**Hand-over after the visit to the drone rental firm**

They hire spraying equipment to farms by the day and want a six-rotor battery drone for field crops. Drivers change daily, nobody reads instructions, and units come back dirty and knocked about. We plan 300 a year.

What they need:
- 16 litres of liquid, 16 kg. They fill through a 50 mm hose in the field, removing nothing but a cap.
- At least 6 minutes' hover with a full tank, with 20 % of the charge left.
- It must use the packs they own: 12 cells, 44.4 V, 16 Ah, hard case 140 x 220 x 76 mm, 4.8 kg, main leads from one 140 mm end.
- Lift of at least 1.8 times the full weight, for gusts.
- At most 27 kg with battery and empty tank, so that two people can lift it.
- At most 2.7 m across the turning propellers. For travel it stands on a van floor 1.25 m square, under a shelf at 0.65 m.
- Packing for travel and changing the battery by hand, without tools or loose parts.
- At least 4 litres a minute at 3 bar, in a band at least 3 m wide from 1.5 m above the crop. Tips are the common flanged flat-fan kind: 15 mm flange, 8 mm flats.
- IP65. It is hosed down daily, and fertiliser and pesticide dry on it.
- Jolts of 2 g with a full tank: downward in landing, fore and aft on the road.

The maker is a drone assembler with its own machining, wiring and test benches. Its usual suppliers cast, extrude, print, stamp, mould, laminate, weld, bend and coat, and make circuit boards, springs and rubber parts.

# The design

**What the full tank asks of the rotors**

1. **Load case.** The pieces add up to an estimated 25.7 kg dry, leads and hoses not counted. With 16 kg of liquid it is 41.7 kg, or 409 N: 68 N a rotor in a hover. For gusts I take 140 N a rotor, 840 N in all.

2. **762 mm propellers on a 1,600 mm circle.** Neighbouring rotors stand 800 mm apart, which leaves 38 mm between tips. Hover takes about 2.6 N m at 2,810 rpm, 770 W a rotor; with losses that is 5.2 kW, or 118 A. Propellers of 600 mm would need about 118 x 762/600 = 150 A and cut the hover to 5.1 minutes. Propellers of 875 mm would fill the 2.7 m limit, but with the same fold points the craft would pack to about 1.3 m.

3. **Direct drive.** A gearbox would let the motor shrink, but puts oil and another seal in the spray. An outrunner with an 83 x 18 mm stator gives 3.4 N m rated and 6.5 peak, against 2.6 in a hover and 5.4 at full thrust. A 6001 bearing locates the shaft and a 6802 above it floats.

**Getting 2.4 m into a van**

4. **Arms that fold sideways.** Arms that come off would get lost in hire and need a power connector in the spray. Arms that drop would hit the ground: they reach at least 448 mm from fold to rotor plus 46 mm of motor, and their axis is only 465 mm up. Swung 105° sideways, with the blades laid back along them, they pack to 1.13 x 1.08 m. The folds lie 316 mm from the centre on the side arms and 352 mm on the others.

5. **A union-nut sleeve locks each fold.** Two 7075-T6 sockets meet on butt faces 45.5 mm across. The sleeve runs on a 48 x 4 mm thread, comes free after two and a half turns and slides back on the arm, so nothing is loose. Full thrust bends the fold with 140 N x 0.484 m = 68 N m, about 3 kN in the sleeve with the joint prying on its edge. Hand torque of 5 N m preloads it by under 1 kN, so the butt faces open slightly on one side in flight, and the sleeve itself carries the arm. That works its thread at every gust, so its fatigue life must be worked out before release. If it works loose the craft falls, so each sleeve needs a sprung catch that holds it tight.

6. **Two rings hold each arm.** At the hub the moment is 140 N x 0.681 m = 95 N m. Two 6061 rings 29 mm apart turn it into 3.3 and 3.4 kN and hand it to both 3 mm hub plates. The stress in the laminate round their screws isn't worked out yet. The flared shells outside are only fairings.

7. **Arm tubes of anodised 6061-T6, 35 x 2 mm.** The worst section is the outer ring's dowel hole, 119 mm from the centre: 95 N m on 1,360 mm³ is 70 MPa, and the metal yields at about 240 MPa. The hole's edge sees up to three times as much, so fatigue has still to be calculated and may call for a thicker wall. Phenolic laminate of that size would save about 1 kg and insulate the leads inside, but 70 MPa is a thin margin for it, and a broken arm drops the craft. In aluminium the leads rely on their sleeving.

**Sixteen litres between the legs**

8. **The tank hangs below the hub.** Sunk through the hub, its 279 mm width would exceed even the wider hub plate, 276 mm. Below, it sits on four hangers between two rails. At full thrust each hanger carries 130 N; 130 N x 160 mm on a 16 x 2 mm rail is about 78 MPa at the screw hole. The neck stands ahead of the canopy, with a 64 mm mouth.

9. **Skid loops of 18 x 4 mm 6061-T6 tube.** Their sockets screw through the lower plate into the root rings, so landings don't load the laminate alone. A 2 g landing on one skid puts 409 N on each of its legs: 409 N x 267 mm on 518 mm³ gives at most 211 MPa at the top, and 409 N x 165 mm gives 130 MPa at the rail weld. A 2 mm wall would see 301 MPa at the top and bend. Welding takes much of the tube's temper, so each loop is hardened again with its rail in place.

10. **The battery lies on the tank.** A front stop, a rear lip and two straps hold it. It is lifted over the lip and drawn out backwards.

**Spray outside, wires inside**

11. **Four nozzles under the side and rear arms.** The outer two are 1.58 m apart. One flange with six holes lets every 110° fan lie across the line of flight, whatever its arm's angle. A key plate holds the tip by its flats while the cap is tightened. Hoses run outside the arms, away from the wiring.

12. **Power.** Each arm takes two 12 AWG leads and a signal lead through an 18 mm way in the fold. A loose turn in the outer tube gives the length that folding takes. Potted 80 A controllers sit in the motor mounts, limited to 68 A, so the six draw at most 408 A; the inlet is rated 250 A, and 500 A for 30 s. I leave out a main fuse, since one that blows drops the craft. Instead, each arm's feed has its own 80 A fuse on the power board, which costs one rotor when it blows. Whether it blows before the pack's own protection cuts out, and landing on the other rotors, must be tested. The battery plug is the only hard isolator.

13. **Keeping water out.** Rubber bungs close the arm tubes, foam walls close the gaps between roots, and a foam strip seals the canopy. Spray gets into the open motors, so their stators are potted and their magnets coated.

**Making 300 a year**

- Hub plates and deck: phenolic laminate sheet, routed and drilled; flat outlines need no tooling.
- Arm tubes: sawn and cross drilled in jigs, then anodised.
- Rings, motor mounts, covers, propeller hubs, leg sockets, hangers: milled 6061-T6; rings and leg sockets are black anodised.
- Fold sockets, sleeves, motor bases and bells: turned, then milled or drilled. Bearing seats are cut in one chucking.
- Motor shafts: stainless 420, turned, hardened and ground.
- Blades and root shells: PA6-GF30, 3,600 of each a year, which carries injection moulds. They need draft and thin walls, so the thick blade root is slit from below.
- Tank: rotationally moulded HDPE with blind threaded bosses spin welded in, so no screw reaches the liquid.
- Canopy: ASA, vacuum formed with 5° of draft.
- Tray and pump plate: laser-cut 5052.
- Skid loops: bent cold at a radius of four tube diameters, rails welded in with 4643 filler, the whole quenched, straightened in a jig and aged to T6, then powder coated.
- Nozzle bodies and caps: turned acetal.
- Bought: stators, magnet rings, bearings, controllers, fuses, pump, flow meter, avionics, plugs, fittings and screws.

**Assembly and service**

1. Build each motor on its base, then screw it to its mount with the controller below.
2. Pin the two sockets, run the sleeve on, then bond and screw in the tubes. Clamp on the mount; two peg screws set the rotor upright.
3. Fit inlet, board and camera to the lower plate. Drop each arm in, its dowels into the plate, and screw it down.
4. Add foam walls, upper plate, arm plugs, deck and avionics.
5. Bolt on the skid loops, then hang the tank with its tray and pump.
6. Fit nozzles, hoses, canopy, propellers and battery.

Blades, nozzles and skid loops change from outside. A whole arm needs the upper plate off, with its 24 screws.

**Check against the brief**

| Target | Verdict |
|---|---|
| 16 litres | To be tested: about 16.2 estimated, little to spare |
| 50 mm filling hose | Met: 64 mm mouth |
| 6 min hover | To be tested: 0.8 x 16 Ah / 118 A = 6.5 min |
| Their packs | Met for case and voltage; their leads need the plug that fits the inlet. To ask the firm: may we change the plugs, do the packs give 408 A, and have they their own protection? |
| Lift 1.8 times | To be tested: 840/409 = 2.05, but full thrust turns at 4,070 rpm, 40.7 V at 100 rpm/V plus the drop in the windings, which a sagging pack may not give; the motor would then need more rpm/V |
| 27 kg | To be weighed: 25.7 kg estimated, before the leads, the hoses and the sleeves' catches, which have 1.3 kg left between them |
| 2.7 m open | Met: 2.36 m |
| Van floor and shelf | Met: 1.13 x 1.08 m, 0.57 m high |
| No tools or loose parts | Battery: met. Folding: open until the sleeves' catches are drawn. The arms fold in a ring, each needing the next swung aside first, so they must be numbered and tried on untaught drivers |
| 4 L/min at 3 bar | To be tested: four size 03 tips pass 4.7, before hose losses |
| 3 m band | To be tested: the fans reach further, but nozzle spacing is uneven and downwash bends the spray |
| IP65 | Motors: to be tested, for heat too; they are open and rely on potted stators, coated magnets and sealed bearings. Hub: to be tested |
| Dried fertiliser and pesticide | Not shown: mounts, covers, motor bases and bells, propeller hubs and plates, hangers, battery tray and pump plate are bare aluminium and need anodising; plastics and seals need soaking trials |
| 2 g landing | To be tested. On one skid: thin at the top of the legs, 211 MPa against a yield of about 240, and 130 MPa at the rail weld, which relies on the hardening after it. Level: half of that |
| 2 g on the road | To be tested: 450 N on the four hangers; the legs' bending is still to be calculated |

Other weak spots: the stiffness of the arms and locked folds, whether the sleeves stay tight, and the blade shank, estimated at 32 MPa at full thrust. All need endurance runs.

**An arm that breaks or folds drops 42 kg**

Missed: only friction keeps a locked sleeve from unscrewing in flight. The form and spring force of its catch, how a gloved hand lifts it, how it shows a driver that a sleeve is loose, and its room beside the folded arm have still to be worked out. The model that follows doesn't have the catch, and that holds up its release.

design.py (build123d, millimetres) builds the pieces and their assembly, and ends with product, the parts list, where each made piece names the folder of its shop programs. Its other words: bodies: what moves as one, the first standing still; joins: how the copies of a body hold; joints: a tree, each at 0 in the pose drawn; stops: copies that meet at the end of a range; cables: drawn only; order: each copy with the way it comes from, and how far; show: about six seconds of the product at work; carries: the load of its use; yearly: how many are made in a year; spec: the ratings, loads, sizes and flows of such a product; drives: what moves each axis; tools: tool points with their payload; balances: it walks, flies, swims or balances. Part 1 of 4:

FILE: design.py
"""Six-rotor crop sprayer with folding arms, 16 litres. The nose points to -Y."""

import functools
import math

from build123d import *


# Layout. Arm 1 points to +X, the others follow anticlockwise.
ARMS, SPRAY_ARMS, SIDE_ARMS, CORNER_ARMS = range(6), range(4), (0, 3), (1, 2, 4, 5)
ARM_STEP, ROTOR_R, ARM_Z = 60, 800, 465
SIDE_FOLD_R, CORNER_FOLD_R = 316, 352
TUBE_D, TUBE_WALL = 35, 2
HUB_ANGLES = (98, 110, 97, 61, 163, 68)
BLADE_SWINGS = ((5, -4), (4, -3), (0, 1), (-2, 2), (4, -4), (2, -1))
CLEAR = {3: 3.4, 4: 4.5, 5: 5.5, 6: 6.6, 8: 9}
BOLT_HOLE, PEG_HOLE = 4.2, 4.1
M4_WASHER, M8_WASHER = (4.3, 9, 0.8), (8.4, 16, 1.6)  # ISO 7089
PITCH = {3: 0.5, 4: 0.7, 5: 0.8, 6: 1, 8: 1.25}

PLATE_T, HUB_GAP, PLATE_INSET, PLATE_CORNER = 3, 44, 6, 20
LOWER_Z, UPPER_Z = ARM_Z - HUB_GAP / 2 - PLATE_T, ARM_Z + HUB_GAP / 2
HATCH_D = 140
POST_AT = [(x, y) for x in (99, -99) for y in (57, -57)]
POST_D, POST_NECK_D, POST_THREAD = 10, 7, 10
AERIAL_AT, AERIAL_H, AERIAL_EAR = [(128, 116), (-128, 116)], 112, 10
HUB_SEAL_R, HUB_SEAL_GRIP = (87.5, 95.5), 1.8  # foam walls between the inner root rings
HUB_SEAL_T, HUB_SEAL_L = 20, 55  # thick enough to stand upright when the plates squeeze them
GROMMET_AT, GROMMET_HOLE, GROMMET_LIP, GROMMET_GRIP = (0, 74), 20, 1.5, 0.8
GROMMET_WAYS = {"pump": (0, -4, 5), "meter": (6, 0.5, 2.5), "level": (0, 3.2, 2.5), "compass": (3.5, 6, 2.5), "lamp": (-5, 4, 2)}  # x, y and size of each lead
MANIFOLD_Y, MANIFOLD_SIZE, MANIFOLD_SCREWS = 124, (46, 24, 22), (-12, 12)
CAMERA_Y, CAMERA_SIZE, CAMERA_SCREWS, CAMERA_SCREW_Y = -158, (80, 28, 26), (-25, 25), -135
LAMP_PITCH, LAMP_D, LENS_D, LENS_Z = 58, 15, 12, 15

# Arm root: two aluminium rings, bonded and dowelled to the tube, are dowelled and screwed to both plates
ROOT_START, ROOT_RING_W, ROOT_RING_T, ROOT_RING_CORNER = 82, 54, 10, 1.5
ROOT_BOLT_X, ROOT_BOLT_Y, ROOT_THREAD = (90, 119), 22.5, 13.5
ROOT_BOLTS = [(x, y) for x in ROOT_BOLT_X for y in (ROOT_BOLT_Y, -ROOT_BOLT_Y)]
DOWEL_D, DOWEL_L, DOWEL_PRESS, DOWEL_PLAY = 4, 10, 0.02, 0.05  # ISO 2338
BUNG_X, BUNG_L, BUNG_GRIP, BUNG_WAYS = 100, 8, 2.4, [(5.45, 3), (-5.45, 3), (0, 9)]  # a rubber bung seals the tube round its leads
LEAD_D, SIGNAL_D, PHASE_D, MAIN_D = 5.2, 2.5, 4.4, 11  # 12 AWG in braided sleeving, signal lead, 12 AWG, 4 AWG

SHELL_START, ROOT_WALL, ROOT_DRAFT, PEG_X, PEG_D, PEG_TIP = 125, 2.5, 1.5, 150, 4, 15
ROOT_FLARE = [(136, 29, 22, 3), (156, 26, 21.7, 9), (177, 23.3, 21.2, 14.5), (198, 21.6, 20.8, 18), (217, 20.7, 20.5, 19), (236, 20.4, 20.3, 19)]  # x, half width, height, corner
ROOT_RIB, ROOT_SADDLE = 2.4, 180

# Canopy
CANOPY_FLATS = {-90: 156, -60: 151, -30: 147, 0: 142, 30: 138, 60: 140, 90: 136}  # direction of a flat and its distance; mirrored to the left
CANOPY_Z, CANOPY_H, CANOPY_WALL, CANOPY_DRAFT, CANOPY_CORNER, CANOPY_EDGE = 447, 50.5, 2, 5, 26, 7
RIDGE_ROWS = [(-144, 44, -4), (-122, 60, 10), (-80, 72, 25), (-30, 81, 36), (20, 85, 39), (55, 81, 35), (88, 68, 22), (110, 55, 8), (124, 46, -4)]  # y, half width, height
RIDGE_ARCH = [(0, 1), (0.35, 0.96), (0.66, 0.84), (0.84, 0.5), (1, 0)]
ARM_NOTCH, CAMERA_NOTCH = (62, 41), (84, 24)
SEALING_WASHER = (4.1, 8, 1.2)
SEAL_T, SEAL_W, SEAL_GAP = 8, 10, CANOPY_Z + CANOPY_H - CANOPY_WALL - UPPER_Z - PLATE_T

# Fold joint, along the arm from its butt faces. The sleeve is a union nut: it bears behind the inner socket's collar and draws the outer socket's butt face home.
BARREL_D, COLLAR_D, WIRE_WAY, TUBE_SEAT_D = 41, 45.5, 18, 35.1
LOCK_D, LOCK_PITCH, LOCK_DEPTH, LOCK_PLAY, LOCK_TIP, LOCK_TURNS = 48, 4, 1.2, 0.2, 1.8, 4  # stub trapezoidal thread: play on the diameter, floor of the groove
INNER_END, INNER_SEAT, INNER_SCREW, COLLAR_START = -79, -18, -72.5, -20
OUTER_END, OUTER_SEAT, OUTER_SCREW, LOCK_THREAD, COLLAR_END = 58, 14, 50, (8, 19), 23
PIN_AT, PIN_D, PIN_L, PIN_PLAY, PIN_SPOT = (-5.5, 16), 5, 24, 0.1, 7
PIN_SEAT_D, PIN_SEAT_L, PIN_LEDGE_D = 5.03, 23.6, 4.8  # the pin slips into the fork until its chamfer stands on a ledge, and is bonded at its upper end with retaining compound
TONGUE_R, TONGUE_T, SLOT_L, SLOT_W = 6.5, 10, 14, 10.1
STOP_L, STOP_RUN_OUT = 7, 5  # the flat that the outer butt face lies on when the arm is folded
SLEEVE_X, SLEEVE_D, SLEEVE_TRAVEL, MOUTH_D, MOUTH_BORE, MOUTH_L = (-28, 22), 54, 40, 52, 48.3, 5
SLEEVE_WAY, SLEEVE_BORE, SLEEVE_RELIEF, SLEEVE_THREAD = 41.2, 45.6, (5, 8.5), (8.5, 18)
RING_SIZE, RING_GROOVE, RING_GROOVE_D = (40.5, 2), (-26.2, -23.4), 44.4
HOLD_X, HOLD_D, HOLD_W = -11.5, 48, 3  # the groove in the folded outer socket that the sleeve's mouth is slid into
FLUTES, FLUTE_D, FLUTE_R, FLUTE_START, FLUTE_END = 12, 8, 30.1, -19, 15
FOLD_ANGLE = 105

# Motor mount, from the rotor axis at the height of the tube
MOUNT_X, MOUNT_W, MOUNT_Z, MOUNT_CORNER = (-46, 38), 46, (-21, 27), 8
CLAMP_X, CLAMP_D, EAR_W, EAR_TOP, EAR_BLEND = (-78, -48), 42, 30, 34, 6.5
CLAMP_SCREWS, CLAMP_SCREW_Z, CLAMP_SLIT, CLAMP_CUT_Z = (-70, -56), 25, 4, 3
TUBE_END, MOUNT_WAY, MOUNT_PEG_X = -30, 25, -38  # two peg screws set the rotor's axis upright
BAY_X, BAY_W, BAY_CORNER, DECK_T = (-26, 31), 40, 8.5, 5
VENT_X, VENT_SIZE = (-16, 20), (6, 16)
MOTOR_SCREWS = [(x, y) for x in (14, -14) for y in (14, -14)]
SPIGOT_D, SPIGOT_H, SHAFT_WAY, LEAD_R, LEAD_HOLE, LEAD_BORE = 32, 2, 23, 24, 12, 10
SPIGOT_RECESS = SPIGOT_H + 0.3  # the motor seats on its flange alone
COVER_T, COVER_FLOOR, COVER_THREAD = 12, 6, 10
COVER_SCREWS = [(-37, 18), (-37, -18), (34.5, 10), (34.5, -10)]
GROOVE_Y, GROOVE_X, GROOVE_W, BAY_DRAIN_X = (-14, -8, 8, 14), (-26, 26), 3, 28.5
ESC_SIZE, PHASE_AT, PHASE_SIZE, PHASE_PITCH = (48, 30, 12), (14, -11), (12, 8, 17), 5

# Motor, from the top of its mount
BASE_D, BASE_T, BASE_HUB_D, STATOR_SEAT_D, STATOR_Z, BASE_TOP = 86, 5, 48, 34, 9, 30
LOWER_BEARING, UPPER_BEARING, UPPER_BEARING_Z = (12, 17.1, 28, 8), (15, 17.9, 24, 5), 23  # 6001 and 6802: bore, ring, outside, width
SEAT_PLAY = 0.03  # the outer rings are bonded with retaining compound
STATOR_D, STATOR_H, STATOR_SLOTS, POLES, AIR_GAP, WINDING = 83, 18, 36, 42, 0.3, 3
RING_D, RING_WALL, RING_Z = 90, 1.6, (7, 29)  # the steel wall carries the magnets' flux from pole to pole
BELL_D, BELL_SKIRT_Z, BELL_ROOM_D, BELL_ROOF_Z, BELL_RIM_Z, BELL_CROWN_Z, BELL_BOSS_D, BELL_TOP = 92, 24, 84, 35, 38, 40, 38, 51
BELL_VENTS, BELL_VENT_D, BELL_VENT_Z, BELL_THREAD = 12, 3, 32, 12
SHAFT_HEAD_D, SHAFT_HEAD_H, SHAFT_PRESS, SHAFT_WAIST, SHAFT_END, SHAFT_THREAD = 19, 2, 0.045, 14.6, -1.8, 13
END_WASHER = (5.3, 15, 1.2)  # ISO 7093

# Propeller
PROP_D, PIVOT_R, YOKE_END_R, YOKE_W, YOKE_T, BLOCK_L, BLOCK_H = 762, 28, 14, 34, 4, 26, 12.2
HUB_SCREWS = [(x, y) for x in (8, -8) for y in (12, -12)]
PIVOT_HOLE, BUSH_D, BUSH_BORE, SHIM_D, SHIM_T, BLADE_HOLE = 6.1, 10, 6.2, 24, 0.5, 10.3  # the bolt is drawn up solid on the bush
WAVE_WASHER = (10.5, 20, 0.8)  # as fitted, at half of its free height; it sets the blade's friction
BLADE_ROOT_D, BLADE_ROOT_T, BLADE_LAND, BLADE_STOP = 28, 10.4, 0.8, 100
BLADE_SKIN, SLIT_W, SLIT_R, SLIT_END = 3.3, 2, 9.6, 84  # narrow slits along the pull keep the deep root free of voids
SLIT_Y = [(7.7, 8.5), (2.6, 2), (-2.6, -4.5), (-7.7, -11)]  # at the eye and at the outer end
# x from the pivot, leading edge, trailing edge, pitch angle, height above and below the chord (negative: hollow underneath), place of the thickest line
BLADE_ROWS = [(0, 12, -12, 0, 5.1, 5.1, 0.5), (22, 12, -12, 0, 5, 5, 0.5), (48, 14, -20, 14, 4.8, 2.6, 0.4), (77, 18, -33, 19, 4.9, 0.1, 0.35), (106, 19, -40, 17.5, 5.2, -0.9, 0.33),
              (150, 18, -37, 14, 4.9, -0.8, 0.33), (210, 16, -29, 11, 4.2, -0.8, 0.33), (280, 13, -21, 9, 3.2, -0.6, 0.33), (332, 10, -15, 8, 2.3, -0.3, 0.35), (PROP_D / 2 - PIVOT_R, 6, -10, 7.5, 1.4, 0.2, 0.4)]

# Nozzle drop, under the motor mount
ROD_X, ROD_D, ROD_WALL, ROD_L, ROD_SEAT, ROD_PLAY, ROD_PIN = -8, 15, 1.5, 174, 14, 0.05, (3, 20)
FLANGE_D, FLANGE_T, FLANGE_BOSS_D, FLANGE_H, FLANGE_SCREWS = 44, 5, 22, 20, (-15, 15)
DROP_TURNS = (0, -ARM_STEP, ARM_STEP, 0)  # each flange is screwed on so that its fan lies across the line of flight
NOZZLE_D, NOZZLE_H, NOZZLE_NECK_D, NOZZLE_NECK_H, PORT_Z, PORT_D, PORT_THREAD = 26, 34, 21, 12, -11, 8, 8
PORT_X, PORT_SPOT = -11, 14.5  # a flat seat for the seal of the elbow
NOSE_D, NOSE_PITCH, NOSE_L, NOSE_RELIEF, CHAMBER_D, CHAMBER_L, PASSAGE_D = 22, 1.5, 17, 3, 11, 30, 5
TIP_FLANGE_D, TIP_FLANGE_T, TIP_D, TIP_FLATS, TIP_L, TIP_SEAL_T = 15, 2, 12, 8, 8, 1.6  # the usual flanged spray tip, with flats along its slit
TIP_SEAT, KEY_D, KEY_T, KEY_SLOT, KEY_PLAY = 5.2, 19.6, 2, 2.2, 0.2  # a key plate in a slot of the nose holds the tip by its flats
SHROUD_D, SHROUD_NECK_D, SHROUD_Z, SHROUD_WAIST, SHROUD_LIP = 54, 30, (-36, -66), -52, 2.5
HOSE_D, CLIP_W, CLIP_T, CLIP_R, CLIP_PAST_FOLD, ROD_CLIP_Z = 6, 5, 1.2, 654, 72, -75

# Undercarriage
LEG_D, LEG_R, KNEE_Z, SKID_X, SKID_Y = 18, 172, 384, 268, 345
LEG_BEND_R = 4 * LEG_D  # bent before the loop is hardened to T6
RAIL_D, RAIL_Z, COPE_D, CROSS_D, CROSS_Z, FLAT_L, FLAT_END = 16, 240, 18.1, 14, 185, 32, 12
DRAIN_D, LOOP_WALL, RAIL_WALL, CROSS_WALL = 3, 4, 2, 1.5
FOOT_T, FOOT_W, FOOT_WINDOW, SOCKET_D, SOCKET_H, SOCKET_FLOOR, SOCKET_BORE, SOCKET_BOLT_Z = 10, 58, 26, 28, 33, 5, 18.3, -20
HANGER_Y, HANGER_W, HANGER_PITCH = 64, 20, 21
HANGER_T, SADDLE_L, SADDLE_W, SADDLE_T, SADDLE_BORE = 6, 36, 25, 4, 16.3  # the hanger sits astride the rail, so it can't tip fore or aft
COMPASS_SIZE, COMPASS_SEAT, COMPASS_THREAD, LEG_CLIP_Z = (32, 22, 16), 3, 9, (270, 325)  # on the right rear leg, far from the battery's current

# Tank and cap
BOSS_HOLE, BOSS_FLANGE, BOSS_T, BOSS_L, BOSS_THREAD, BOSS_PLAY = {5: 13, 8: 20}, {5: 21, 8: 32}, 2.5, 13, 12.5, 0.3  # blind bosses, spin welded to the wall, by their thread
TANK_TOP, TANK_BOTTOM, TANK_FRONT, TANK_BACK, TANK_WALL, TANK_EDGE = 325, 130, -275, 200, 3, 16
NECK_Y, NECK_D, NECK_TOP, NECK_MOUTH = -215, 75, 365, 64
NECK_CREST, NECK_PITCH, NECK_TURNS, CREST_W, FLANK, FLANK_PLAY = 81, 6, 2, 1.6, 15, 0.2
CAP_CREST, CAP_ROOT, CAP_GROOVE_W, CAP_RELIEF = 76.5, 82.3, 2.8, (-13.5, -9)
OUTLET_AT, OUTLET_D, OUTLET_HOLE, LEVEL_AT, LEVEL_D, LEVEL_HOLE = (0, 12), 22, 28, (0, -26), 16, 22
OUTLET_L, DRAIN_PLUG_D = 34, 8
CAP_D, CAP_H, CAP_WALL, CAP_RIBS, DISH_D, DISH_DEPTH, GRIP_W, GRIP_ANGLE = 86, 25, 3, 16, 57, 5, 13, 100
BREATHER_R, BREATHER_D = 17, 6
GASKET_T, GASKET_GAP = 2, 1.6
BATTERY_SIZE, STRAP_Y, STRAP_W, STRAP_T = (140, 220, 76), (-68, 68), 25, 1.5
TRAY_SCREWS, TRAY_EAR, TRAY_WINDOW = [(x, y) for x in (81, -81) for y in (92, -92)], 9, (90, 44)
TRAY_T, TRAY_BEND, TRAY_STOP = 2, 2, 76
TRAY_LIP, TRAY_PLAY = 11, 1  # the pack is lifted over the rear lip
CUSHION_X, CUSHION_W, CUSHION_T = (58, -58), 20, 2
BALANCE_AT, BALANCE_SIZE = (-99, 10), (14, 32, 10)  # the capped plug of the pack's balance lead
PUMP_PLATE_SCREWS, PUMP_PLATE_SIZE, PUMP_PLATE_T, PUMP_Z = [(-68, 294), (68, 294)], (164, 84), 4, 266
PUMP_FEET, PUMP_AXIS, PUMP_HEAD_X, METER_Z, METER_SCREWS = [(x, z) for x in (-38, 14) for z in (-31, 31)], 30, 40, 178, (-18, 18)

# Avionics
BOARD_D, BOARD_T, BOARD_LIFT, DECK_LIFT, DECK_PLATE_T, DECK_ARM_W, DECK_STUD = 130, 3, 8, 25, 2, 11, 6
BOARD_Z = LOWER_Z + PLATE_T + BOARD_LIFT
DECK_Z = BOARD_Z + BOARD_T + DECK_LIFT
STANDOFF_AT = [(58 * math.cos(math.radians(a)), 58 * math.sin(math.radians(a))) for a in (30, 150, 270)]
SOCKET_R, SOCKET_SIZE, PLUG_HOOD, POLE_PITCH, POLE_D, POLE_HOLE = 55, (10, 21, 13), 4, 10.9, 4.5, 5.5  # XT90, upright under the hatch
FUSE_R, FUSE_SIZE = 20, (12, 7, 6)  # one for each arm, between the middle of the board and the arm's socket
TERMINALS, TERMINAL_D, TERMINAL_THREAD, TERMINAL_RING, TERMINAL_GROOVE = [(37, 12), (37, -12)], 15, 14, (16, 2), 1.5  # the inlet's posts rise through the lower plate to the board
INLET_X, INLET_W, INLET_SCREWS, INLET_THREAD = (17, 80), 50, [(22, 0), (52, 0)], 9
PLUG_SIZE, MAIN_PITCH, MAIN_PIN = (34, 35, 19), 17, (10, 16)
PUMP_PADS, PILOT_PADS, CAMERA_PADS, RADIO_PADS = (0, 40), [(45, -27), (-45, -27)], (0, -44), (-7, 53)
SIGNAL_R, SIGNAL_PLUG, SIGNAL_SEAT, SIGNAL_GRIP = 18, (5, 9, 7), 3, 0.04
PILOT_SIZE, PAD_T, GNSS_Y, RADIO_Y, RADIO_SIZE, BEACON_Y = (48, 72, 16), 3, -102, 86, (34, 28, 10), 104

# Places that follow from the sizes
KNEE = Vector(LEG_R * math.cos(math.radians(ARM_STEP)), LEG_R * math.sin(math.radians(ARM_STEP)), KNEE_Z)
HEEL_OF_SKID = Vector(SKID_X, SKID_Y, LEG_D / 2)
LEG_WAY = (HEEL_OF_SKID - KNEE).normalized()
RAIL_END, CROSS_END = (KNEE + LEG_WAY * ((z - KNEE_Z) / LEG_WAY.Z) for z in (RAIL_Z, CROSS_Z))
CROSS_BOLT_WAY = Vector(0, -LEG_WAY.Z, LEG_WAY.Y).normalized()
LEG_TOP = Vector(KNEE.X, KNEE.Y, LOWER_Z - SOCKET_FLOOR)
LOOP_POINTS = [*(Vector(p.X, -p.Y, p.Z) for p in (LEG_TOP, KNEE, HEEL_OF_SKID)), HEEL_OF_SKID, KNEE, LEG_TOP]
HANGER_X = RAIL_END.X - RAIL_D / 2
TANK_X = HANGER_X - HANGER_T - BOSS_T
TRAY_Z, PUMP_Y = TANK_TOP + BOSS_T, TANK_BACK + BOSS_T + PUMP_PLATE_T
# A point on each face of the tank and the way it looks; mirrored to the left
TANK_FACES = [((0, 0, TANK_TOP), (0, 0, 1)), ((0, 0, TANK_BOTTOM), (0, 0, -1)), ((TANK_X, 0, 0), (1, 0, 0)), ((0, TANK_FRONT, 0), (0, -1, 0)), ((0, TANK_BACK, 0), (0, 1, 0)),
              ((TANK_X, 0, 292), (1, 0, 1)), ((TANK_X, 0, 198), (2, 0, -3)), ((0, TANK_FRONT, 262), (0, -2, -3)), ((0, TANK_BACK, 198), (0, 1, -2)),
              ((TANK_X, -122, 0), (5, -3, 0)), ((TANK_X, 130, 0), (4, 3, 0))]
# The place of each boss, the way it looks, and its thread
HANGER_BOSSES = [((s * TANK_X, s * y, RAIL_Z + HANGER_PITCH), (s, 0, 0), 8) for s in (1, -1) for y in (HANGER_Y, -HANGER_Y)]
TANK_BOSSES = [*(((x, y, TANK_TOP), (0, 0, 1), 5) for x, y in TRAY_SCREWS), *(((x, TANK_BACK, z), (0, 1, 0), 5) for x, z in PUMP_PLATE_SCREWS)]
TANK_OPENINGS = [((0, NECK_Y, NECK_TOP), (0, 0, 1), NECK_MOUTH), ((*OUTLET_AT, TANK_BOTTOM), (0, 0, -1), OUTLET_HOLE), ((*LEVEL_AT, TANK_BOTTOM), (0, 0, -1), LEVEL_HOLE),
                 *((point, look, BOSS_HOLE[d]) for point, look, d in HANGER_BOSSES + TANK_BOSSES)]
CAP_GROOVE_Z = sum(CAP_RELIEF) / 2 - 3 * NECK_PITCH
CAP_TOP, FITTING_Z = NECK_TOP + GASKET_GAP + CAP_WALL, TANK_BOTTOM - GROMMET_LIP
KNUCKLE, KNUCKLE_R = Location((*PIN_AT, 0), (0, 0, FOLD_ANGLE - 90)), -PIN_AT[0]
UNFOLD = Location((*PIN_AT, 0), (0, 0, -FOLD_ANGLE)) * Pos(-PIN_AT[0], -PIN_AT[1])  # where the inner socket lies, seen from the folded outer one
LOCK_ROOT, MALE_GROOVE_X = LOCK_D - 2 * LOCK_DEPTH, LOCK_THREAD[0] - LOCK_PITCH / 2
# The sleeve is drawn tight: its thread bears on the outer flanks of the socket's.
FEMALE_GROOVE_X = MALE_GROOVE_X + LOCK_PITCH - LOCK_TIP - (LOCK_DEPTH + LOCK_PLAY / 2) * math.tan(math.radians(FLANK)) + 0.01
NOSE_END = -NOZZLE_H - NOSE_L
TIP_Z = NOSE_END + TIP_SEAT - TIP_SEAL_T - TIP_FLANGE_T
KEY_Z, ROD_PIN_Z = TIP_Z - KEY_T, (-ROD_SEAT / 2, ROD_SEAT / 2 - ROD_L)
TRAY_L = BATTERY_SIZE[1] + TRAY_PLAY - 2 * TRAY_BEND
BEARING_SHOULDER = LOWER_BEARING[3] - SPIGOT_H
UPPER_BEARING_TOP = UPPER_BEARING_Z + UPPER_BEARING[3]
BOTTOM, TOP = (Align.CENTER, Align.CENTER, Align.MIN), (Align.CENTER, Align.CENTER, Align.MAX)

# Turned outlines as (diameter, place along the axis), rising along the axis
INNER_SOCKET_OUT = [(BARREL_D - 2, INNER_END), (BARREL_D, INNER_END + 2), (BARREL_D, COLLAR_START), (COLLAR_D - 0.6, COLLAR_START), (COLLAR_D, COLLAR_START + 0.3), (COLLAR_D, 0)]
INNER_SOCKET_IN = [(TUBE_SEAT_D + 1, INNER_END), (TUBE_SEAT_D, INNER_END + 0.5), (TUBE_SEAT_D, INNER_SEAT), (WIRE_WAY + 4, INNER_SEAT), (WIRE_WAY, INNER_SEAT + 2), (WIRE_WAY, -1.5), (WIRE_WAY + 3, 0)]
OUTER_SOCKET_OUT = [(COLLAR_D, PIN_AT[0] - TONGUE_R), (COLLAR_D, LOCK_THREAD[0]), (LOCK_D, LOCK_THREAD[0] + 1.25), (LOCK_D, LOCK_THREAD[1]), (LOCK_D - 3, LOCK_THREAD[1] + 1.5),
                    (LOCK_D - 3, COLLAR_END), (BARREL_D, COLLAR_END + 3), (BARREL_D, OUTER_END - 0.5), (BARREL_D - 1, OUTER_END)]
OUTER_SOCKET_IN = [(WIRE_WAY + 0.8, PIN_AT[0] - TONGUE_R), (WIRE_WAY + 0.8, 0), (WIRE_WAY, 1), (WIRE_WAY, OUTER_SEAT - 2), (WIRE_WAY + 4, OUTER_SEAT), (TUBE_SEAT_D, OUTER_SEAT), (TUBE_SEAT_D, OUTER_END - 0.5), (TUBE_SEAT_D + 1, OUTER_END)]
SLEEVE_OUT = [(SLEEVE_D - 3, SLEEVE_X[0]), (SLEEVE_D, SLEEVE_X[0] + 1.5), (SLEEVE_D, FLUTE_END), (MOUTH_D, SLEEVE_X[1] - MOUTH_L), (MOUTH_D, SLEEVE_X[1] - 0.3), (MOUTH_D - 0.6, SLEEVE_X[1])]
SLEEVE_IN = [(SLEEVE_WAY, SLEEVE_X[0]), (SLEEVE_WAY, COLLAR_START), (SLEEVE_BORE, COLLAR_START), (SLEEVE_BORE, SLEEVE_RELIEF[0] + 1), (LOCK_ROOT + LOCK_PLAY, SLEEVE_THREAD[0]),
             (LOCK_ROOT + LOCK_PLAY, SLEEVE_THREAD[1] - 0.5), (MOUTH_BORE, SLEEVE_THREAD[1]), (MOUTH_BORE, SLEEVE_X[1] - 0.5), (MOUTH_BORE + 1, SLEEVE_X[1])]
BASE_OUT = [(SPIGOT_D - 1, -SPIGOT_H), (SPIGOT_D - 0.04, 0.5 - SPIGOT_H), (SPIGOT_D - 0.04, 0), (BASE_D - 4, 0), (BASE_D, 2), (BASE_D, BASE_T), (BASE_HUB_D, BASE_T), (BASE_HUB_D, STATOR_Z),
            (STATOR_SEAT_D - 0.05, STATOR_Z), (STATOR_SEAT_D - 0.05, BASE_TOP - 1), (STATOR_SEAT_D - 2, BASE_TOP)]
BASE_IN = [(LOWER_BEARING[2] + 0.6, -SPIGOT_H), (LOWER_BEARING[2] + SEAT_PLAY, 0.3 - SPIGOT_H), (LOWER_BEARING[2] + SEAT_PLAY, BEARING_SHOULDER), (UPPER_BEARING[2] + 1, BEARING_SHOULDER), (UPPER_BEARING[2] + 1, UPPER_BEARING_Z - 1),
           (UPPER_BEARING[2] + SEAT_PLAY, UPPER_BEARING_Z), (UPPER_BEARING[2] + SEAT_PLAY, UPPER_BEARING_TOP), (UPPER_BEARING[2] - 2.5, UPPER_BEARING_TOP), (UPPER_BEARING[2] - 2.5, BASE_TOP)]
BELL_OUT = [(BELL_D, BELL_SKIRT_Z), (BELL_D, BELL_RIM_Z - 2), (BELL_D - 4, BELL_RIM_Z), (BELL_BOSS_D, BELL_CROWN_Z), (BELL_BOSS_D, BELL_TOP - 0.5), (BELL_BOSS_D - 1, BELL_TOP)]
BELL_IN = [(RING_D + 0.6, BELL_SKIRT_Z), (RING_D + 0.05, BELL_SKIRT_Z + 0.5), (RING_D + 0.05, RING_Z[1]), (BELL_ROOM_D, RING_Z[1]), (BELL_ROOM_D, BELL_ROOF_Z), (UPPER_BEARING[0], BELL_ROOF_Z),
           (UPPER_BEARING[0], BELL_TOP - 0.6), (UPPER_BEARING[0] + 1.2, BELL_TOP)]
SHAFT_OUT = [(LOWER_BEARING[0] - 1, SHAFT_END), (LOWER_BEARING[0], SHAFT_END + 0.5), (LOWER_BEARING[0], BEARING_SHOULDER), (SHAFT_WAIST, BEARING_SHOULDER), (SHAFT_WAIST, UPPER_BEARING_Z - 2),
             (UPPER_BEARING[0], UPPER_BEARING_Z - 1), (UPPER_BEARING[0], BELL_ROOF_Z - 1), (UPPER_BEARING[0] + SHAFT_PRESS, BELL_ROOF_Z), (UPPER_BEARING[0] + SHAFT_PRESS, BELL_TOP),
             (SHAFT_HEAD_D - 0.04, BELL_TOP), (SHAFT_HEAD_D - 0.04, BELL_TOP + SHAFT_HEAD_H - 0.5), (SHAFT_HEAD_D - 1, BELL_TOP + SHAFT_HEAD_H)]
BUSH_OUT = [(BUSH_D - 0.6, 0), (BUSH_D, 0.3), (BUSH_D, BLOCK_H - 0.3), (BUSH_D - 0.6, BLOCK_H)]
POST_H = HUB_GAP + PLATE_T + SEAL_GAP
POST_OUT = [(POST_D - 1, 0), (POST_D, 0.5), (POST_D, HUB_GAP), (POST_NECK_D, HUB_GAP), (POST_NECK_D, POST_H - 0.3), (POST_NECK_D - 0.6, POST_H)]
FLANGE_OUT = [(FLANGE_BOSS_D - 4, -FLANGE_H), (FLANGE_BOSS_D, 2 - FLANGE_H), (FLANGE_BOSS_D, -FLANGE_T), (FLANGE_D - 1, -FLANGE_T), (FLANGE_D, 0.5 - FLANGE_T), (FLANGE_D, 0)]
FLANGE_IN = [(ROD_D + 1, -FLANGE_H), (ROD_D + ROD_PLAY, 0.5 - FLANGE_H), (ROD_D + ROD_PLAY, ROD_SEAT - FLANGE_H), (ROD_D - 2 * ROD_WALL, ROD_SEAT - FLANGE_H), (ROD_D - 2 * ROD_WALL, 0)]
NOZZLE_OUT = [(NOSE_D - 2, NOSE_END), (NOSE_D, NOSE_END + 1), (NOSE_D, -NOZZLE_H), (NOZZLE_D - 1, -NOZZLE_H), (NOZZLE_D, 0.5 - NOZZLE_H), (NOZZLE_D, -3), (NOZZLE_NECK_D, 0),
              (NOZZLE_NECK_D, NOZZLE_NECK_H - 1), (NOZZLE_NECK_D - 2, NOZZLE_NECK_H)]
SHROUD_OUT = [(SHROUD_D - 2, SHROUD_Z[1]), (SHROUD_D, SHROUD_Z[1] + 1), (SHROUD_D, SHROUD_WAIST - 4), (SHROUD_D - 6, SHROUD_WAIST + 1), (SHROUD_NECK_D, SHROUD_WAIST + 7), (SHROUD_NECK_D, SHROUD_Z[0] - 1), (SHROUD_NECK_D - 2, SHROUD_Z[0])]
SHROUD_IN = [(SHROUD_D - 6, SHROUD_Z[1]), (SHROUD_D - 14, KEY_Z - 6.5), (TIP_D + 6, KEY_Z - SHROUD_LIP), (TIP_D + 0.5, KEY_Z - SHROUD_LIP), (TIP_D + 0.5, KEY_Z), (NOSE_D, KEY_Z), (NOSE_D, SHROUD_Z[0])]


# ---------------------------------------------------------------- sketches and lofts

def half_section(outside, inside=None, axis="Z"):
    """The sketch of a turned piece, from its outlines."""
    inside = inside or [(0, outside[0][1]), (0, outside[-1][1])]
    corners = [(d / 2, h) if axis == "Z" else (h, d / 2) for d, h in [*outside, *inside[::-1]]]
    with BuildSketch(Plane.XZ if axis == "Z" else Plane.XY) as half:
        with BuildLine():
            Polyline(*corners, close=True)
        make_face()
    return half.sketch


def groove(span, floor_d, open_d, axis="Z"):
    return half_section([(open_d, h) for h in span], [(floor_d, h) for h in span], axis)


def thread_bead(crest_d, foot_d, crest_w, pitch, turns=1):
    """A right-hand bead that starts on the X axis at Z 0."""
    foot_w = crest_w + abs(crest_d - foot_d) * math.tan(math.radians(FLANK))
    with BuildPart() as bead:
        with BuildLine() as path:
            Helix(pitch, turns * pitch, crest_d / 2)
        with BuildSketch(Plane.XZ):
            with BuildLine():
                Polyline((foot_d / 2, -foot_w / 2), (crest_d / 2, -crest_w / 2), (crest_d / 2, crest_w / 2), (foot_d / 2, foot_w / 2), close=True)
            make_face()
        sweep(path=path.line, is_frenet=True)
    return bead.part


def blind_thread(d, depth):
    """The sizes of a CounterBoreHole for a thread and the deeper hole that its tap needs."""
    return tap_drill(d) / 2, d / 2, depth, depth + 3 * PITCH[d]


def tap_drill(d):
    return {8: 6.8}.get(d, round(d - PITCH[d], 2))


def facing(point, way, x_dir=None):
    """A place whose Z axis points that way."""
    return Plane(point, x_dir=x_dir, z_dir=way).location


def eased(rows, count):
    """Rows at even steps of their first column, on curves that never overshoot the given ones."""
    rates = [[(v - u) / (b[0] - a[0]) for u, v in zip(a, b)] for a, b in zip(rows, rows[1:])]
    slopes = [rates[0], *([2 * p * q / (p + q) if p * q > 0 else 0 for p, q in zip(a, b)] for a, b in zip(rates, rates[1:])), rates[-1]]
    out = []
    for i in range(count):
        x = rows[0][0] + (rows[-1][0] - rows[0][0]) * i / (count - 1)
        k = max(j for j in range(len(rows) - 1) if rows[j][0] <= x)
        h = rows[k + 1][0] - rows[k][0]
        t = (x - rows[k][0]) / h
        out.append([(1 + 2 * t) * (1 - t) ** 2 * a + t * (1 - t) ** 2 * h * p + t * t * (3 - 2 * t) * b + t * t * (t - 1) * h * q for a, b, p, q in zip(rows[k], rows[k + 1], slopes[k], slopes[k + 1])])
    return out


def hub_corners(inset):
    """The twelve corners of the hub, that far inside the canopy's shoulder."""
    flats = [(math.radians(a), CANOPY_FLATS[min(a, 180 - a)] - inset) for a in range(-90, 270, 30)]
    return [((p * math.sin(b) - q * math.sin(a)) / math.sin(b - a), (q * math.cos(a) - p * math.cos(b)) / math.sin(b - a)) for (a, p), (b, q) in zip(flats, flats[1:] + flats[:1])]


def hub_outline(inset, corner):
    with BuildSketch() as outline:
        Polygon(*hub_corners(inset), align=None)
        fillet(outline.vertices(), corner)
    return outline.sketch


def on_arm(k, x, y):
    turn = math.radians(k * ARM_STEP)
    return x * math.cos(turn) - y * math.sin(turn), x * math.sin(turn) + y * math.cos(turn)


def fold_r(k):
    return SIDE_FOLD_R if k in SIDE_ARMS else CORNER_FOLD_R


HUB_BOLTS = [on_arm(k, x, y) for k in ARMS for x, y in ROOT_BOLTS]
HUB_DOWELS = [on_arm(k, x, 0) for k in ARMS for x in ROOT_BOLT_X]
POLES_AT = [[on_arm(k, SOCKET_R, s * POLE_PITCH / 2) for s in (1, -1)] for k in ARMS]
LOWER_PLATE_SCREWS = [*STANDOFF_AT, *((x, CAMERA_SCREW_Y) for x in CAMERA_SCREWS), *((x, MANIFOLD_Y) for x in MANIFOLD_SCREWS)]


# ---------------------------------------------------------------- hub

def make_lower_plate():
    with BuildPart() as plate:
        with BuildSketch() as outline:
            add(hub_outline(PLATE_INSET, PLATE_CORNER))
            rim = outline.vertices()
            for x, y in AERIAL_AT:
                with Locations((0.8 * x, 0.8 * y)):
                    SlotCenterToCenter(0.4 * math.hypot(x, y), 2 * AERIAL_EAR, rotation=math.degrees(math.atan2(y, x)))
            roots = [v for v in outline.vertices() if min(v.distance_to(old) for old in rim) > 0.01 and min(math.dist((v.X, v.Y), at) for at in AERIAL_AT) > AERIAL_EAR + 1]
            fillet(roots, 4)
        extrude(amount=PLATE_T)
        for places, d in ((HUB_BOLTS + POST_AT + AERIAL_AT + INLET_SCREWS, CLEAR[4]), (HUB_DOWELS, DOWEL_D + DOWEL_PLAY), (LOWER_PLATE_SCREWS, CLEAR[3]), (TERMINALS, TERMINAL_D + 0.5), ([GROMMET_AT], GROMMET_HOLE)):
            with Locations(*places):
                Hole(d / 2)
    return plate.part


def make_upper_plate():
    with BuildPart() as plate:
        extrude(hub_outline(PLATE_INSET, PLATE_CORNER), PLATE_T)
        for places, d in ((HUB_BOLTS, CLEAR[4]), (HUB_DOWELS, DOWEL_D + DOWEL_PLAY), (POST_AT, POST_NECK_D + 0.2), ([(0, 0)], HATCH_D)):
            with Locations(*places):
                Hole(d / 2)
    return plate.part


def make_deck():
    """Three narrow arms leave the arm plugs free."""
    with BuildPart() as deck:
        with BuildSketch() as outline:
            RectangleRounded(PILOT_SIZE[0] + 4, PILOT_SIZE[1] + 4, 6)
            for at in STANDOFF_AT:
                SlotCenterPoint(Vector(at) / 2, at, DECK_ARM_W)
            fillet([v for v in outline.vertices() if min(abs(Vector(v).cross(Vector(at).normalized()).length - DECK_ARM_W / 2) for at in STANDOFF_AT) < 0.01
                    and math.hypot(v.X, v.Y) < math.hypot(*STANDOFF_AT[0]) - DECK_ARM_W], 3.5)
        extrude(amount=DECK_PLATE_T)
        with Locations(*STANDOFF_AT):
            Hole(CLEAR[3] / 2)
    return deck.part


def make_post():
    with BuildPart() as post:
        revolve(half_section(POST_OUT), Axis.Z)
        with Locations(facing((0, 0, 0), (0, 0, -1)), (0, 0, POST_H)):
            CounterBoreHole(*blind_thread(4, POST_THREAD))
    return post.part


def root_ring_outline():
    with BuildSketch() as outline:
        RectangleRounded(ROOT_RING_W, HUB_GAP, ROOT_RING_CORNER)
    return outline.sketch


def make_root_ring():
    with BuildPart() as ring:
        extrude(Plane.YZ * root_ring_outline(), ROOT_RING_T / 2, both=True)
        with Locations(facing((0, 0, 0), (1, 0, 0))):
            Hole(TUBE_SEAT_D / 2)
        chamfer(ring.edges().filter_by(GeomType.CIRCLE).filter_by(lambda edge: edge.radius > TUBE_D / 2), 0.5)
        for s in (1, -1):
            with Locations(*[facing((0, y, s * HUB_GAP / 2), (0, 0, s)) for y in (ROOT_BOLT_Y, -ROOT_BOLT_Y)]):
                CounterBoreHole(*blind_thread(4, ROOT_THREAD))
        Hole((DOWEL_D - DOWEL_PRESS) / 2)
    return ring.part


def root_section(x, half, height, corner, floor):
    with BuildSketch(Plane.YZ.offset(x)) as section:
        lean = math.tan(math.radians(ROOT_DRAFT))
        Polygon((-half + lean * floor, floor), (half - lean * floor, floor), (half - lean * height, height), (-half + lean * height, height), align=None)
        fillet(section.vertices().group_by(Axis.Y)[-1], corner)
    return section.sketch.face()


def root_skin(wall, floor):
    """The flared root, or with a wall the room inside it, which runs past both ends."""
    rows = [root_section(x + (x == ROOT_FLARE[-1][0]) * bool(wall), half - wall, height - wall, max(corner - wall, 1), floor) for x, half, height, corner in ROOT_FLARE]
    with BuildPart() as skin:
        loft(rows)
        extrude(rows[0], ROOT_FLARE[0][0] - SHELL_START + bool(wall), dir=(-1, 0, 0))
    return skin.part


@functools.cache
def root_outside():
    with BuildPart() as outside:
        add(root_skin(0, 0))
        for x, way in ((SHELL_START, -1), (ROOT_FLARE[-1][0], 1)):
            split(bisect_by=Plane((x, 0, 0), z_dir=(way, 0, math.tan(math.radians(ROOT_DRAFT)))), keep=Keep.BOTTOM)
    return outside.part


@functools.cache
def root_hollow():
    """The room in a shell between its end walls and its saddle, with the bed of the tube. A peg sets it on the tube."""
    with BuildPart() as hollow:
        add(root_skin(ROOT_WALL, -1))
        with BuildSketch():
            with Locations((ROOT_SADDLE, 0)):
                Rectangle(ROOT_RIB, 80)
            with Locations((SHELL_START, 0), (ROOT_FLARE[-1][0], 0)):
                Rectangle(2 * ROOT_WALL + 0.4, 80)
        extrude(amount=HUB_GAP / 2, taper=-0.6, mode=Mode.SUBTRACT)
        with BuildSketch(Plane.YZ.offset(SHELL_START - 60)):
            Circle(TUBE_SEAT_D / 2)
        extrude(amount=ROOT_FLARE[-1][0] - SHELL_START + 120)
        with Locations((PEG_X, 0, PEG_TIP)):
            Cone(PEG_D / 2 - 0.1, PEG_D / 2 + 0.1, HUB_GAP / 2 - PEG_TIP, align=BOTTOM, mode=Mode.SUBTRACT)
    return hollow.part


def make_root_shell():
    with BuildPart() as shell:
        add(root_outside())
        add(root_hollow(), mode=Mode.SUBTRACT)
    return shell.part


def ridge(wall):
    """The canopy's raised back, whose foot is buried in the shoulder."""
    rows, sections = eased(RIDGE_ROWS, 15), []
    for k, (y, half, height) in enumerate(rows):
        a, b = rows[max(k - 1, 0)], rows[min(k + 1, len(rows) - 1)]
        drop = wall * math.hypot(1, 1.2 * (b[2] - a[2]) / (b[0] - a[0]))
        side = [(u * (half + 6 - 0.55 * wall), y, CANOPY_H - 8 + v * (height + 8) - drop) for u, v in RIDGE_ARCH]
        arch = [(-x, y, z) for x, y, z in side[:0:-1]] + side
        sections.append(Face(Wire([Edge.make_spline(arch, parameters=list(range(len(arch)))), Edge.make_line(arch[-1], arch[0])])))
    return sections


@functools.cache
def canopy_skin(wall, below=0):
    """The canopy as a solid; with its wall, the room under it."""
    spread = (CANOPY_H - wall + below) * math.tan(math.radians(CANOPY_DRAFT))
    inset = wall * (1 - math.tan(math.radians(CANOPY_DRAFT)))
    with BuildPart() as skin:
        loft([Pos(0, 0, -below) * hub_outline(inset - spread, CANOPY_CORNER - inset + spread), Pos(0, 0, CANOPY_H - wall) * hub_outline(inset, CANOPY_CORNER - inset)], ruled=True)
        fillet(skin.edges().group_by(Axis.Z)[-1], CANOPY_EDGE - wall)
        loft(ridge(wall))
    return skin.part


def make_canopy():
    with BuildPart() as canopy:
        add(canopy_skin(0))
        add(canopy_skin(CANOPY_WALL, 1), mode=Mode.SUBTRACT)
        with PolarLocations(CANOPY_FLATS[0], len(ARMS)):
            Box(50, ARM_NOTCH[0], 2 * ARM_NOTCH[1], mode=Mode.SUBTRACT)
        with Locations((0, CAMERA_Y)):
            Box(CAMERA_NOTCH[0], 30, 2 * CAMERA_NOTCH[1], mode=Mode.SUBTRACT)
        with Locations(*[(x, y, CANOPY_H) for x, y in POST_AT]):
            Hole(CLEAR[4] / 2, 2 * CANOPY_WALL)
    return canopy.part


def make_canopy_seal():
    with BuildPart() as seal:
        with BuildSketch():
            add(hub_outline(PLATE_INSET + 1, PLATE_CORNER))
            add(hub_outline(PLATE_INSET + 1 + SEAL_W, PLATE_CORNER - SEAL_W), mode=Mode.SUBTRACT)
        extrude(amount=SEAL_T)
    return seal.part


def make_power_board():
    with BuildPart() as board:
        Cylinder(BOARD_D / 2, BOARD_T, align=BOTTOM)
        with Locations(*STANDOFF_AT):
            Hole(1.6)
        for places, d in ((TERMINALS, M8_WASHER[0]), ([at for pair in POLES_AT for at in pair], POLE_HOLE)):
            with Locations(*places):
                Hole(d / 2)
    return board.part


# ---------------------------------------------------------------- arms

def tube_sizes(fold, outer):
    """Length of an arm tube, and the place, direction and size of each hole across it."""
    if outer:
        start = fold + OUTER_SEAT
        return ROTOR_R + TUBE_END - start, [(x - start, (0, 1, 0), PEG_HOLE) for x in (fold + OUTER_SCREW, ROTOR_R + MOUNT_PEG_X)]
    return fold + INNER_SEAT - ROOT_START, [(fold + INNER_SCREW - ROOT_START, (0, 1, 0), PEG_HOLE), (PEG_X - ROOT_START, (0, 0, 1), BOLT_HOLE), *((x - ROOT_START, (0, 0, 1), PEG_HOLE) for x in ROOT_BOLT_X)]


def arm_tube(fold, outer):
    length, holes = tube_sizes(fold, outer)
    with BuildPart() as tube:
        with BuildSketch(Plane.YZ):
            Circle(TUBE_D / 2)
            Circle(TUBE_D / 2 - TUBE_WALL, mode=Mode.SUBTRACT)
        extrude(amount=length)
        for x, way, d in holes:
            with Locations(facing((x, 0, 0), way)):
                Hole(d / 2)
    return tube.part


def make_side_inner_tube():
    return arm_tube(SIDE_FOLD_R, False)


def make_corner_inner_tube():
    return arm_tube(CORNER_FOLD_R, False)


def make_side_outer_tube():
    return arm_tube(SIDE_FOLD_R, True)


def make_corner_outer_tube():
    return arm_tube(CORNER_FOLD_R, True)


def make_inner_socket():
    with BuildPart() as socket:
        revolve(half_section(INNER_SOCKET_OUT, INNER_SOCKET_IN, "X"), Axis.X)
        Box(SLOT_L, LOCK_D, SLOT_W, align=(Align.MAX, Align.MIN, Align.CENTER), mode=Mode.SUBTRACT)
        with BuildSketch():
            with Locations(PIN_AT):
                Rectangle(2 * KNUCKLE_R, 2 * KNUCKLE_R, align=(Align.MIN, Align.MIN))
            with Locations(KNUCKLE):
                Rectangle(KNUCKLE_R, 2 * KNUCKLE_R, align=(Align.MIN, Align.MIN))
                Circle(KNUCKLE_R, mode=Mode.SUBTRACT)
            with Locations(KNUCKLE * Pos(-STOP_L / 2, KNUCKLE_R)):
                RectangleRounded(STOP_L + 2 * STOP_RUN_OUT, 4 * STOP_RUN_OUT, STOP_RUN_OUT, align=(Align.CENTER, Align.MIN))
        extrude(amount=LOCK_D, both=True, mode=Mode.SUBTRACT)
        with Locations(PIN_AT):
            Hole(PIN_LEDGE_D / 2)
        with Locations((*PIN_AT, PIN_L / 2)):
            Hole(PIN_SEAT_D / 2, PIN_SEAT_L)
            Cylinder(PIN_SPOT / 2, LOCK_D, align=BOTTOM, mode=Mode.SUBTRACT)
        with Locations(facing((INNER_SCREW, 0, 0), (0, 1, 0))):
            Hole(2)
    return socket.part


def make_outer_socket():
    with BuildPart() as socket:
        revolve(half_section(OUTER_SOCKET_OUT, OUTER_SOCKET_IN, "X"), Axis.X)
        for turn in range(LOCK_TURNS):
            with Locations(facing((MALE_GROOVE_X + turn * LOCK_PITCH, 0, 0), (1, 0, 0), (0, 1, 0))):
                add(thread_bead(LOCK_ROOT, LOCK_D + 0.4, LOCK_TIP, LOCK_PITCH), mode=Mode.SUBTRACT)
        with BuildSketch(Plane.YZ):
            Circle(LOCK_D)
            Rectangle(LOCK_D, TONGUE_T, align=(Align.MIN, Align.CENTER), mode=Mode.SUBTRACT)
        extrude(amount=PIN_AT[0] - TONGUE_R, mode=Mode.SUBTRACT)
        with BuildSketch():
            Rectangle(LOCK_D, 2 * LOCK_D, align=(Align.MAX, Align.CENTER))
            with Locations((0, PIN_AT[1])):
                SlotCenterToCenter(2 * KNUCKLE_R, 2 * TONGUE_R, mode=Mode.SUBTRACT)
        extrude(amount=TONGUE_T, both=True, mode=Mode.SUBTRACT)
        with Locations(PIN_AT):
            Hole((PIN_D + PIN_PLAY) / 2)
        revolve(UNFOLD * groove((HOLD_X - MOUTH_L, HOLD_X), HOLD_D, HOLD_D + 2 * HOLD_W, "X"), Axis.X.located(UNFOLD), mode=Mode.SUBTRACT)
        with Locations(facing((OUTER_SCREW, 0, 0), (0, 1, 0))):
            Hole(2)
    return socket.part


def make_lock_sleeve():
    with BuildPart() as sleeve:
        revolve(half_section(SLEEVE_OUT, SLEEVE_IN, "X"), Axis.X)
        revolve(groove(SLEEVE_RELIEF, SLEEVE_WAY, LOCK_D + 0.4, "X"), Axis.X, mode=Mode.SUBTRACT)
        for turn in range(LOCK_TURNS):
            with Locations(facing((FEMALE_GROOVE_X - LOCK_PITCH / 4 + turn * LOCK_PITCH, 0, 0), (1, 0, 0), (0, 0, -1))):
                add(thread_bead(LOCK_D + LOCK_PLAY, LOCK_ROOT - LOCK_PLAY, LOCK_TIP, LOCK_PITCH), mode=Mode.SUBTRACT)
        revolve(groove(RING_GROOVE, BARREL_D, RING_GROOVE_D, "X"), Axis.X, mode=Mode.SUBTRACT)
        with BuildSketch(Plane.YZ.offset(FLUTE_START)):
            with PolarLocations(FLUTE_R, FLUTES):
                Circle(FLUTE_D / 2)
        extrude(amount=SLEEVE_X[1] - FLUTE_START, mode=Mode.SUBTRACT)
    return sleeve.part


def mount_outline():
    with BuildSketch() as outline:
        with Locations((sum(MOUNT_X) / 2, 0)):
            Rectangle(MOUNT_X[1] - MOUNT_X[0], MOUNT_W)
        fillet(outline.vertices().group_by(Axis.X)[-1], MOUNT_CORNER)
    return outline.sketch


def bay_outline():
    with BuildSketch() as outline:
        with Locations((sum(BAY_X) / 2, 0)):
            RectangleRounded(BAY_X[1] - BAY_X[0], BAY_W, BAY_CORNER)
    return outline.sketch


def clamp_outline():
    with BuildSketch() as outline:
        Circle(CLAMP_D / 2)
        Rectangle(EAR_W, EAR_TOP, align=(Align.CENTER, Align.MIN))
        fillet([v for v in outline.vertices() if 1 < v.Y < CLAMP_D / 2], EAR_BLEND)
        fillet(outline.vertices().group_by(Axis.Y)[-1], 3)
    return outline.sketch

def make_motor_mount():
    with BuildPart() as mount:
        extrude(Pos(0, 0, MOUNT_Z[0]) * mount_outline(), MOUNT_Z[1] - MOUNT_Z[0])
        extrude(Plane.YZ.offset(CLAMP_X[0]) * clamp_outline(), MOUNT_X[0] - CLAMP_X[0])
        with Locations((CLAMP_X[1], 0, CLAMP_CUT_Z)):
            Box(MOUNT_X[0] - CLAMP_X[1], MOUNT_W, EAR_TOP, align=(Align.MIN, Align.CENTER, Align.MIN), mode=Mode.SUBTRACT)
        with Locations((CLAMP_X[0], 0, 0)):
            Box(CLAMP_X[1] - CLAMP_X[0], CLAMP_SLIT, EAR_TOP, align=(Align.MIN, Align.CENTER, Align.MIN), mode=Mode.SUBTRACT)
        with Locations(facing((CLAMP_X[0], 0, 0), (-1, 0, 0))):
            CounterSinkHole(TUBE_SEAT_D / 2, TUBE_SEAT_D / 2 + 0.5, TUBE_END - CLAMP_X[0], 90)
            Hole(MOUNT_WAY / 2, BAY_X[0] - CLAMP_X[0] + 2)
        extrude(Pos(0, 0, MOUNT_Z[0]) * bay_outline(), MOUNT_Z[1] - MOUNT_Z[0] - DECK_T, mode=Mode.SUBTRACT)
        with BuildSketch(Plane.XZ):
            with Locations(*[(x, 0) for x in VENT_X]):
                SlotOverall(VENT_SIZE[1], VENT_SIZE[0], rotation=90)
        extrude(amount=MOUNT_W, both=True, mode=Mode.SUBTRACT)
        with Locations((0, 0, MOUNT_Z[1])):
            CounterBoreHole(SHAFT_WAY / 2, SPIGOT_D / 2, SPIGOT_RECESS, DECK_T + 1)
            with Locations(*MOTOR_SCREWS):
                Hole(CLEAR[4] / 2, DECK_T + 1)
            with Locations((LEAD_R, 0)):
                Hole(LEAD_HOLE / 2, DECK_T + 1)
        with Locations(*[facing((x, y, MOUNT_Z[0]), (0, 0, -1)) for x, y in COVER_SCREWS]):
            CounterBoreHole(*blind_thread(3, COVER_THREAD))
        with Locations(*[facing((x, -EAR_W / 2, CLAMP_SCREW_Z), (0, -1, 0)) for x in CLAMP_SCREWS]):
            CounterBoreHole(2, CLEAR[4] / 2, EAR_W / 2, EAR_W + 1)
        with Locations(facing((MOUNT_PEG_X, 0, 0), (0, 1, 0))):
            Hole(2)
    return mount.part


def make_mount_cover():
    with BuildPart() as cover:
        extrude(mount_outline(), COVER_T)
        extrude(Pos(0, 0, COVER_FLOOR) * bay_outline(), COVER_T, mode=Mode.SUBTRACT)
        with BuildSketch():
            with Locations(*[(sum(GROOVE_X) / 2, y) for y in GROOVE_Y]):
                SlotCenterToCenter(GROOVE_X[1] - GROOVE_X[0], GROOVE_W)
        extrude(amount=GROOVE_W, mode=Mode.SUBTRACT)
        with Locations(*COVER_SCREWS, (BAY_DRAIN_X, 0)):
            Hole(CLEAR[3] / 2)
        with Locations(*[(ROD_X + x, 0) for x in FLANGE_SCREWS]):
            Hole(2)
    return cover.part


# ---------------------------------------------------------------- motors and propellers

def make_motor_base():
    with BuildPart() as base:
        revolve(half_section(BASE_OUT, BASE_IN), Axis.Z)
        with Locations(*MOTOR_SCREWS):
            Hole(2)
        with PolarLocations(LEAD_R, 4):
            Hole(LEAD_HOLE / 2)
    return base.part


def make_motor_bell():
    """With its shaft and magnets it is balanced with epoxy putty inside the rim."""
    with BuildPart() as bell:
        revolve(half_section(BELL_OUT, BELL_IN), Axis.Z)
        with Locations(*[(x, y, BELL_TOP) for x, y in HUB_SCREWS]):
            CounterBoreHole(*blind_thread(4, BELL_THREAD))
        with PolarLocations(BELL_D / 2, BELL_VENTS):
            with Locations(facing((0, 0, BELL_VENT_Z), (1, 0, 0))):
                Hole(BELL_VENT_D / 2, 6)
    return bell.part


def make_motor_shaft():
    with BuildPart() as shaft:
        revolve(half_section(SHAFT_OUT), Axis.Z)
        with Locations(facing((0, 0, SHAFT_END), (0, 0, -1))):
            CounterBoreHole(*blind_thread(5, SHAFT_THREAD))
    return shaft.part


def yoke_outline():
    with BuildSketch() as outline:
        with Locations((PIVOT_R, 0), (-PIVOT_R, 0)):
            Circle(YOKE_END_R)
        Rectangle(BLOCK_L, YOKE_W)
        make_hull()
    return outline.sketch


def make_propeller_hub():
    with BuildPart() as hub:
        extrude(yoke_outline(), YOKE_T)
        Box(BLOCK_L, YOKE_W, YOKE_T + BLOCK_H, align=BOTTOM)
        Cylinder(SHAFT_HEAD_D / 2, SHAFT_HEAD_H + 1, align=BOTTOM, mode=Mode.SUBTRACT)
        for places, d in ((HUB_SCREWS, CLEAR[4]), ([(PIVOT_R, 0), (-PIVOT_R, 0)], PIVOT_HOLE)):
            with Locations(*places):
                Hole(d / 2)
    return hub.part


def make_propeller_plate():
    with BuildPart() as plate:
        extrude(yoke_outline(), YOKE_T)
        for places, d in ((HUB_SCREWS, CLEAR[4]), ([(PIVOT_R, 0), (-PIVOT_R, 0)], PIVOT_HOLE)):
            with Locations(*places):
                Hole(d / 2)
    return plate.part


def make_pivot_bush():
    with BuildPart() as bush:
        revolve(half_section(BUSH_OUT), Axis.Z)
        Hole(BUSH_BORE / 2)
    return bush.part


def blade_stations():
    return eased(BLADE_ROWS, 41)


def section_point(u, side, x, lead, trail, angle, above, below, thickest):
    """The point at the share u of the chord from the leading edge, on the upper (1) or the lower (-1) face."""
    y, land, height = lead + (trail - lead) * u, side * BLADE_LAND / 2, above if side > 0 else -below
    swell = abs(math.sin(math.pi * u ** (math.log(0.5) / math.log(thickest)))) ** (1.75 - 2.5 * thickest) * (0 < u < 1)
    return Vector(x, y, y * math.tan(math.radians(angle)) + land + (height - land) * swell)


def aerofoil(*row):
    """One section of a blade that turns anticlockwise."""
    sides = [[section_point(u, side, *row) for u in (0, 0.04, 0.15, 0.32, 0.5, 0.68, 0.85, 0.96, 1)] for side in (1, -1)]
    top, bottom = (Edge.make_spline(points, parameters=list(range(len(points)))) for points in sides)
    return Face(Wire([top, Edge.make_line(sides[0][-1], sides[1][-1]), bottom, Edge.make_line(sides[1][0], sides[0][0])]))


@functools.cache
def blade_loft():
    with BuildPart() as wing:
        loft([aerofoil(*row) for row in blade_stations()])
    return wing.part


def blade_outside():
    with BuildPart() as outside:
        add(blade_loft())
        revolve(half_section([(BLADE_ROOT_D - 0.4, -BLADE_ROOT_T / 2), (BLADE_ROOT_D, 0), (BLADE_ROOT_D - 0.4, BLADE_ROOT_T / 2)]), Axis.Z)
        Hole(BLADE_HOLE / 2)
    return outside.part


def blade_slits():
    """Four slits under the shank, which fade out along the blade. The outer two run on round the eye, so that no rib is cut across."""
    starts = [Vector(math.sqrt(SLIT_R ** 2 - y ** 2), y) for y, _ in SLIT_Y]
    with BuildPart() as under_skin:
        add(Pos(0, 0, -BLADE_SKIN) * blade_loft())
        with Locations((0, 0, BLADE_ROOT_T / 2 - BLADE_SKIN)):
            Cylinder(SHIM_D / 2, BLADE_ROOT_T - 1, align=TOP)
    with BuildPart() as slits:
        with BuildSketch(Plane.XY.offset(-BLADE_ROOT_T / 2 - 1)):
            Circle(SLIT_R + SLIT_W / 2)
            Circle(SLIT_R - SLIT_W / 2, mode=Mode.SUBTRACT)
            Polygon((0, 0), starts[-1] * 3, starts[0] * 3, align=None, mode=Mode.SUBTRACT)
            for start, (_, y) in zip(starts, SLIT_Y):
                SlotCenterPoint((start + Vector(SLIT_END, y)) / 2, start, SLIT_W - 0.1)
        extrude(amount=BLADE_ROOT_T + 2, taper=0.6)
        add(under_skin.part, mode=Mode.INTERSECT)
    return slits.part


def blade(hand):
    """Hand is 1 for a rotor that turns anticlockwise. The shank sees 20 MPa in a hover and 32 at full thrust. Blades are weighed and fitted in pairs that match within 0.1 g."""
    with BuildPart() as part:
        add(blade_outside())
        add(blade_slits(), mode=Mode.SUBTRACT)
        if hand < 0:
            mirror(about=Plane.XZ, mode=Mode.REPLACE)
    return part.part


def make_anticlockwise_blade():
    return blade(1)


def make_clockwise_blade():
    return blade(-1)
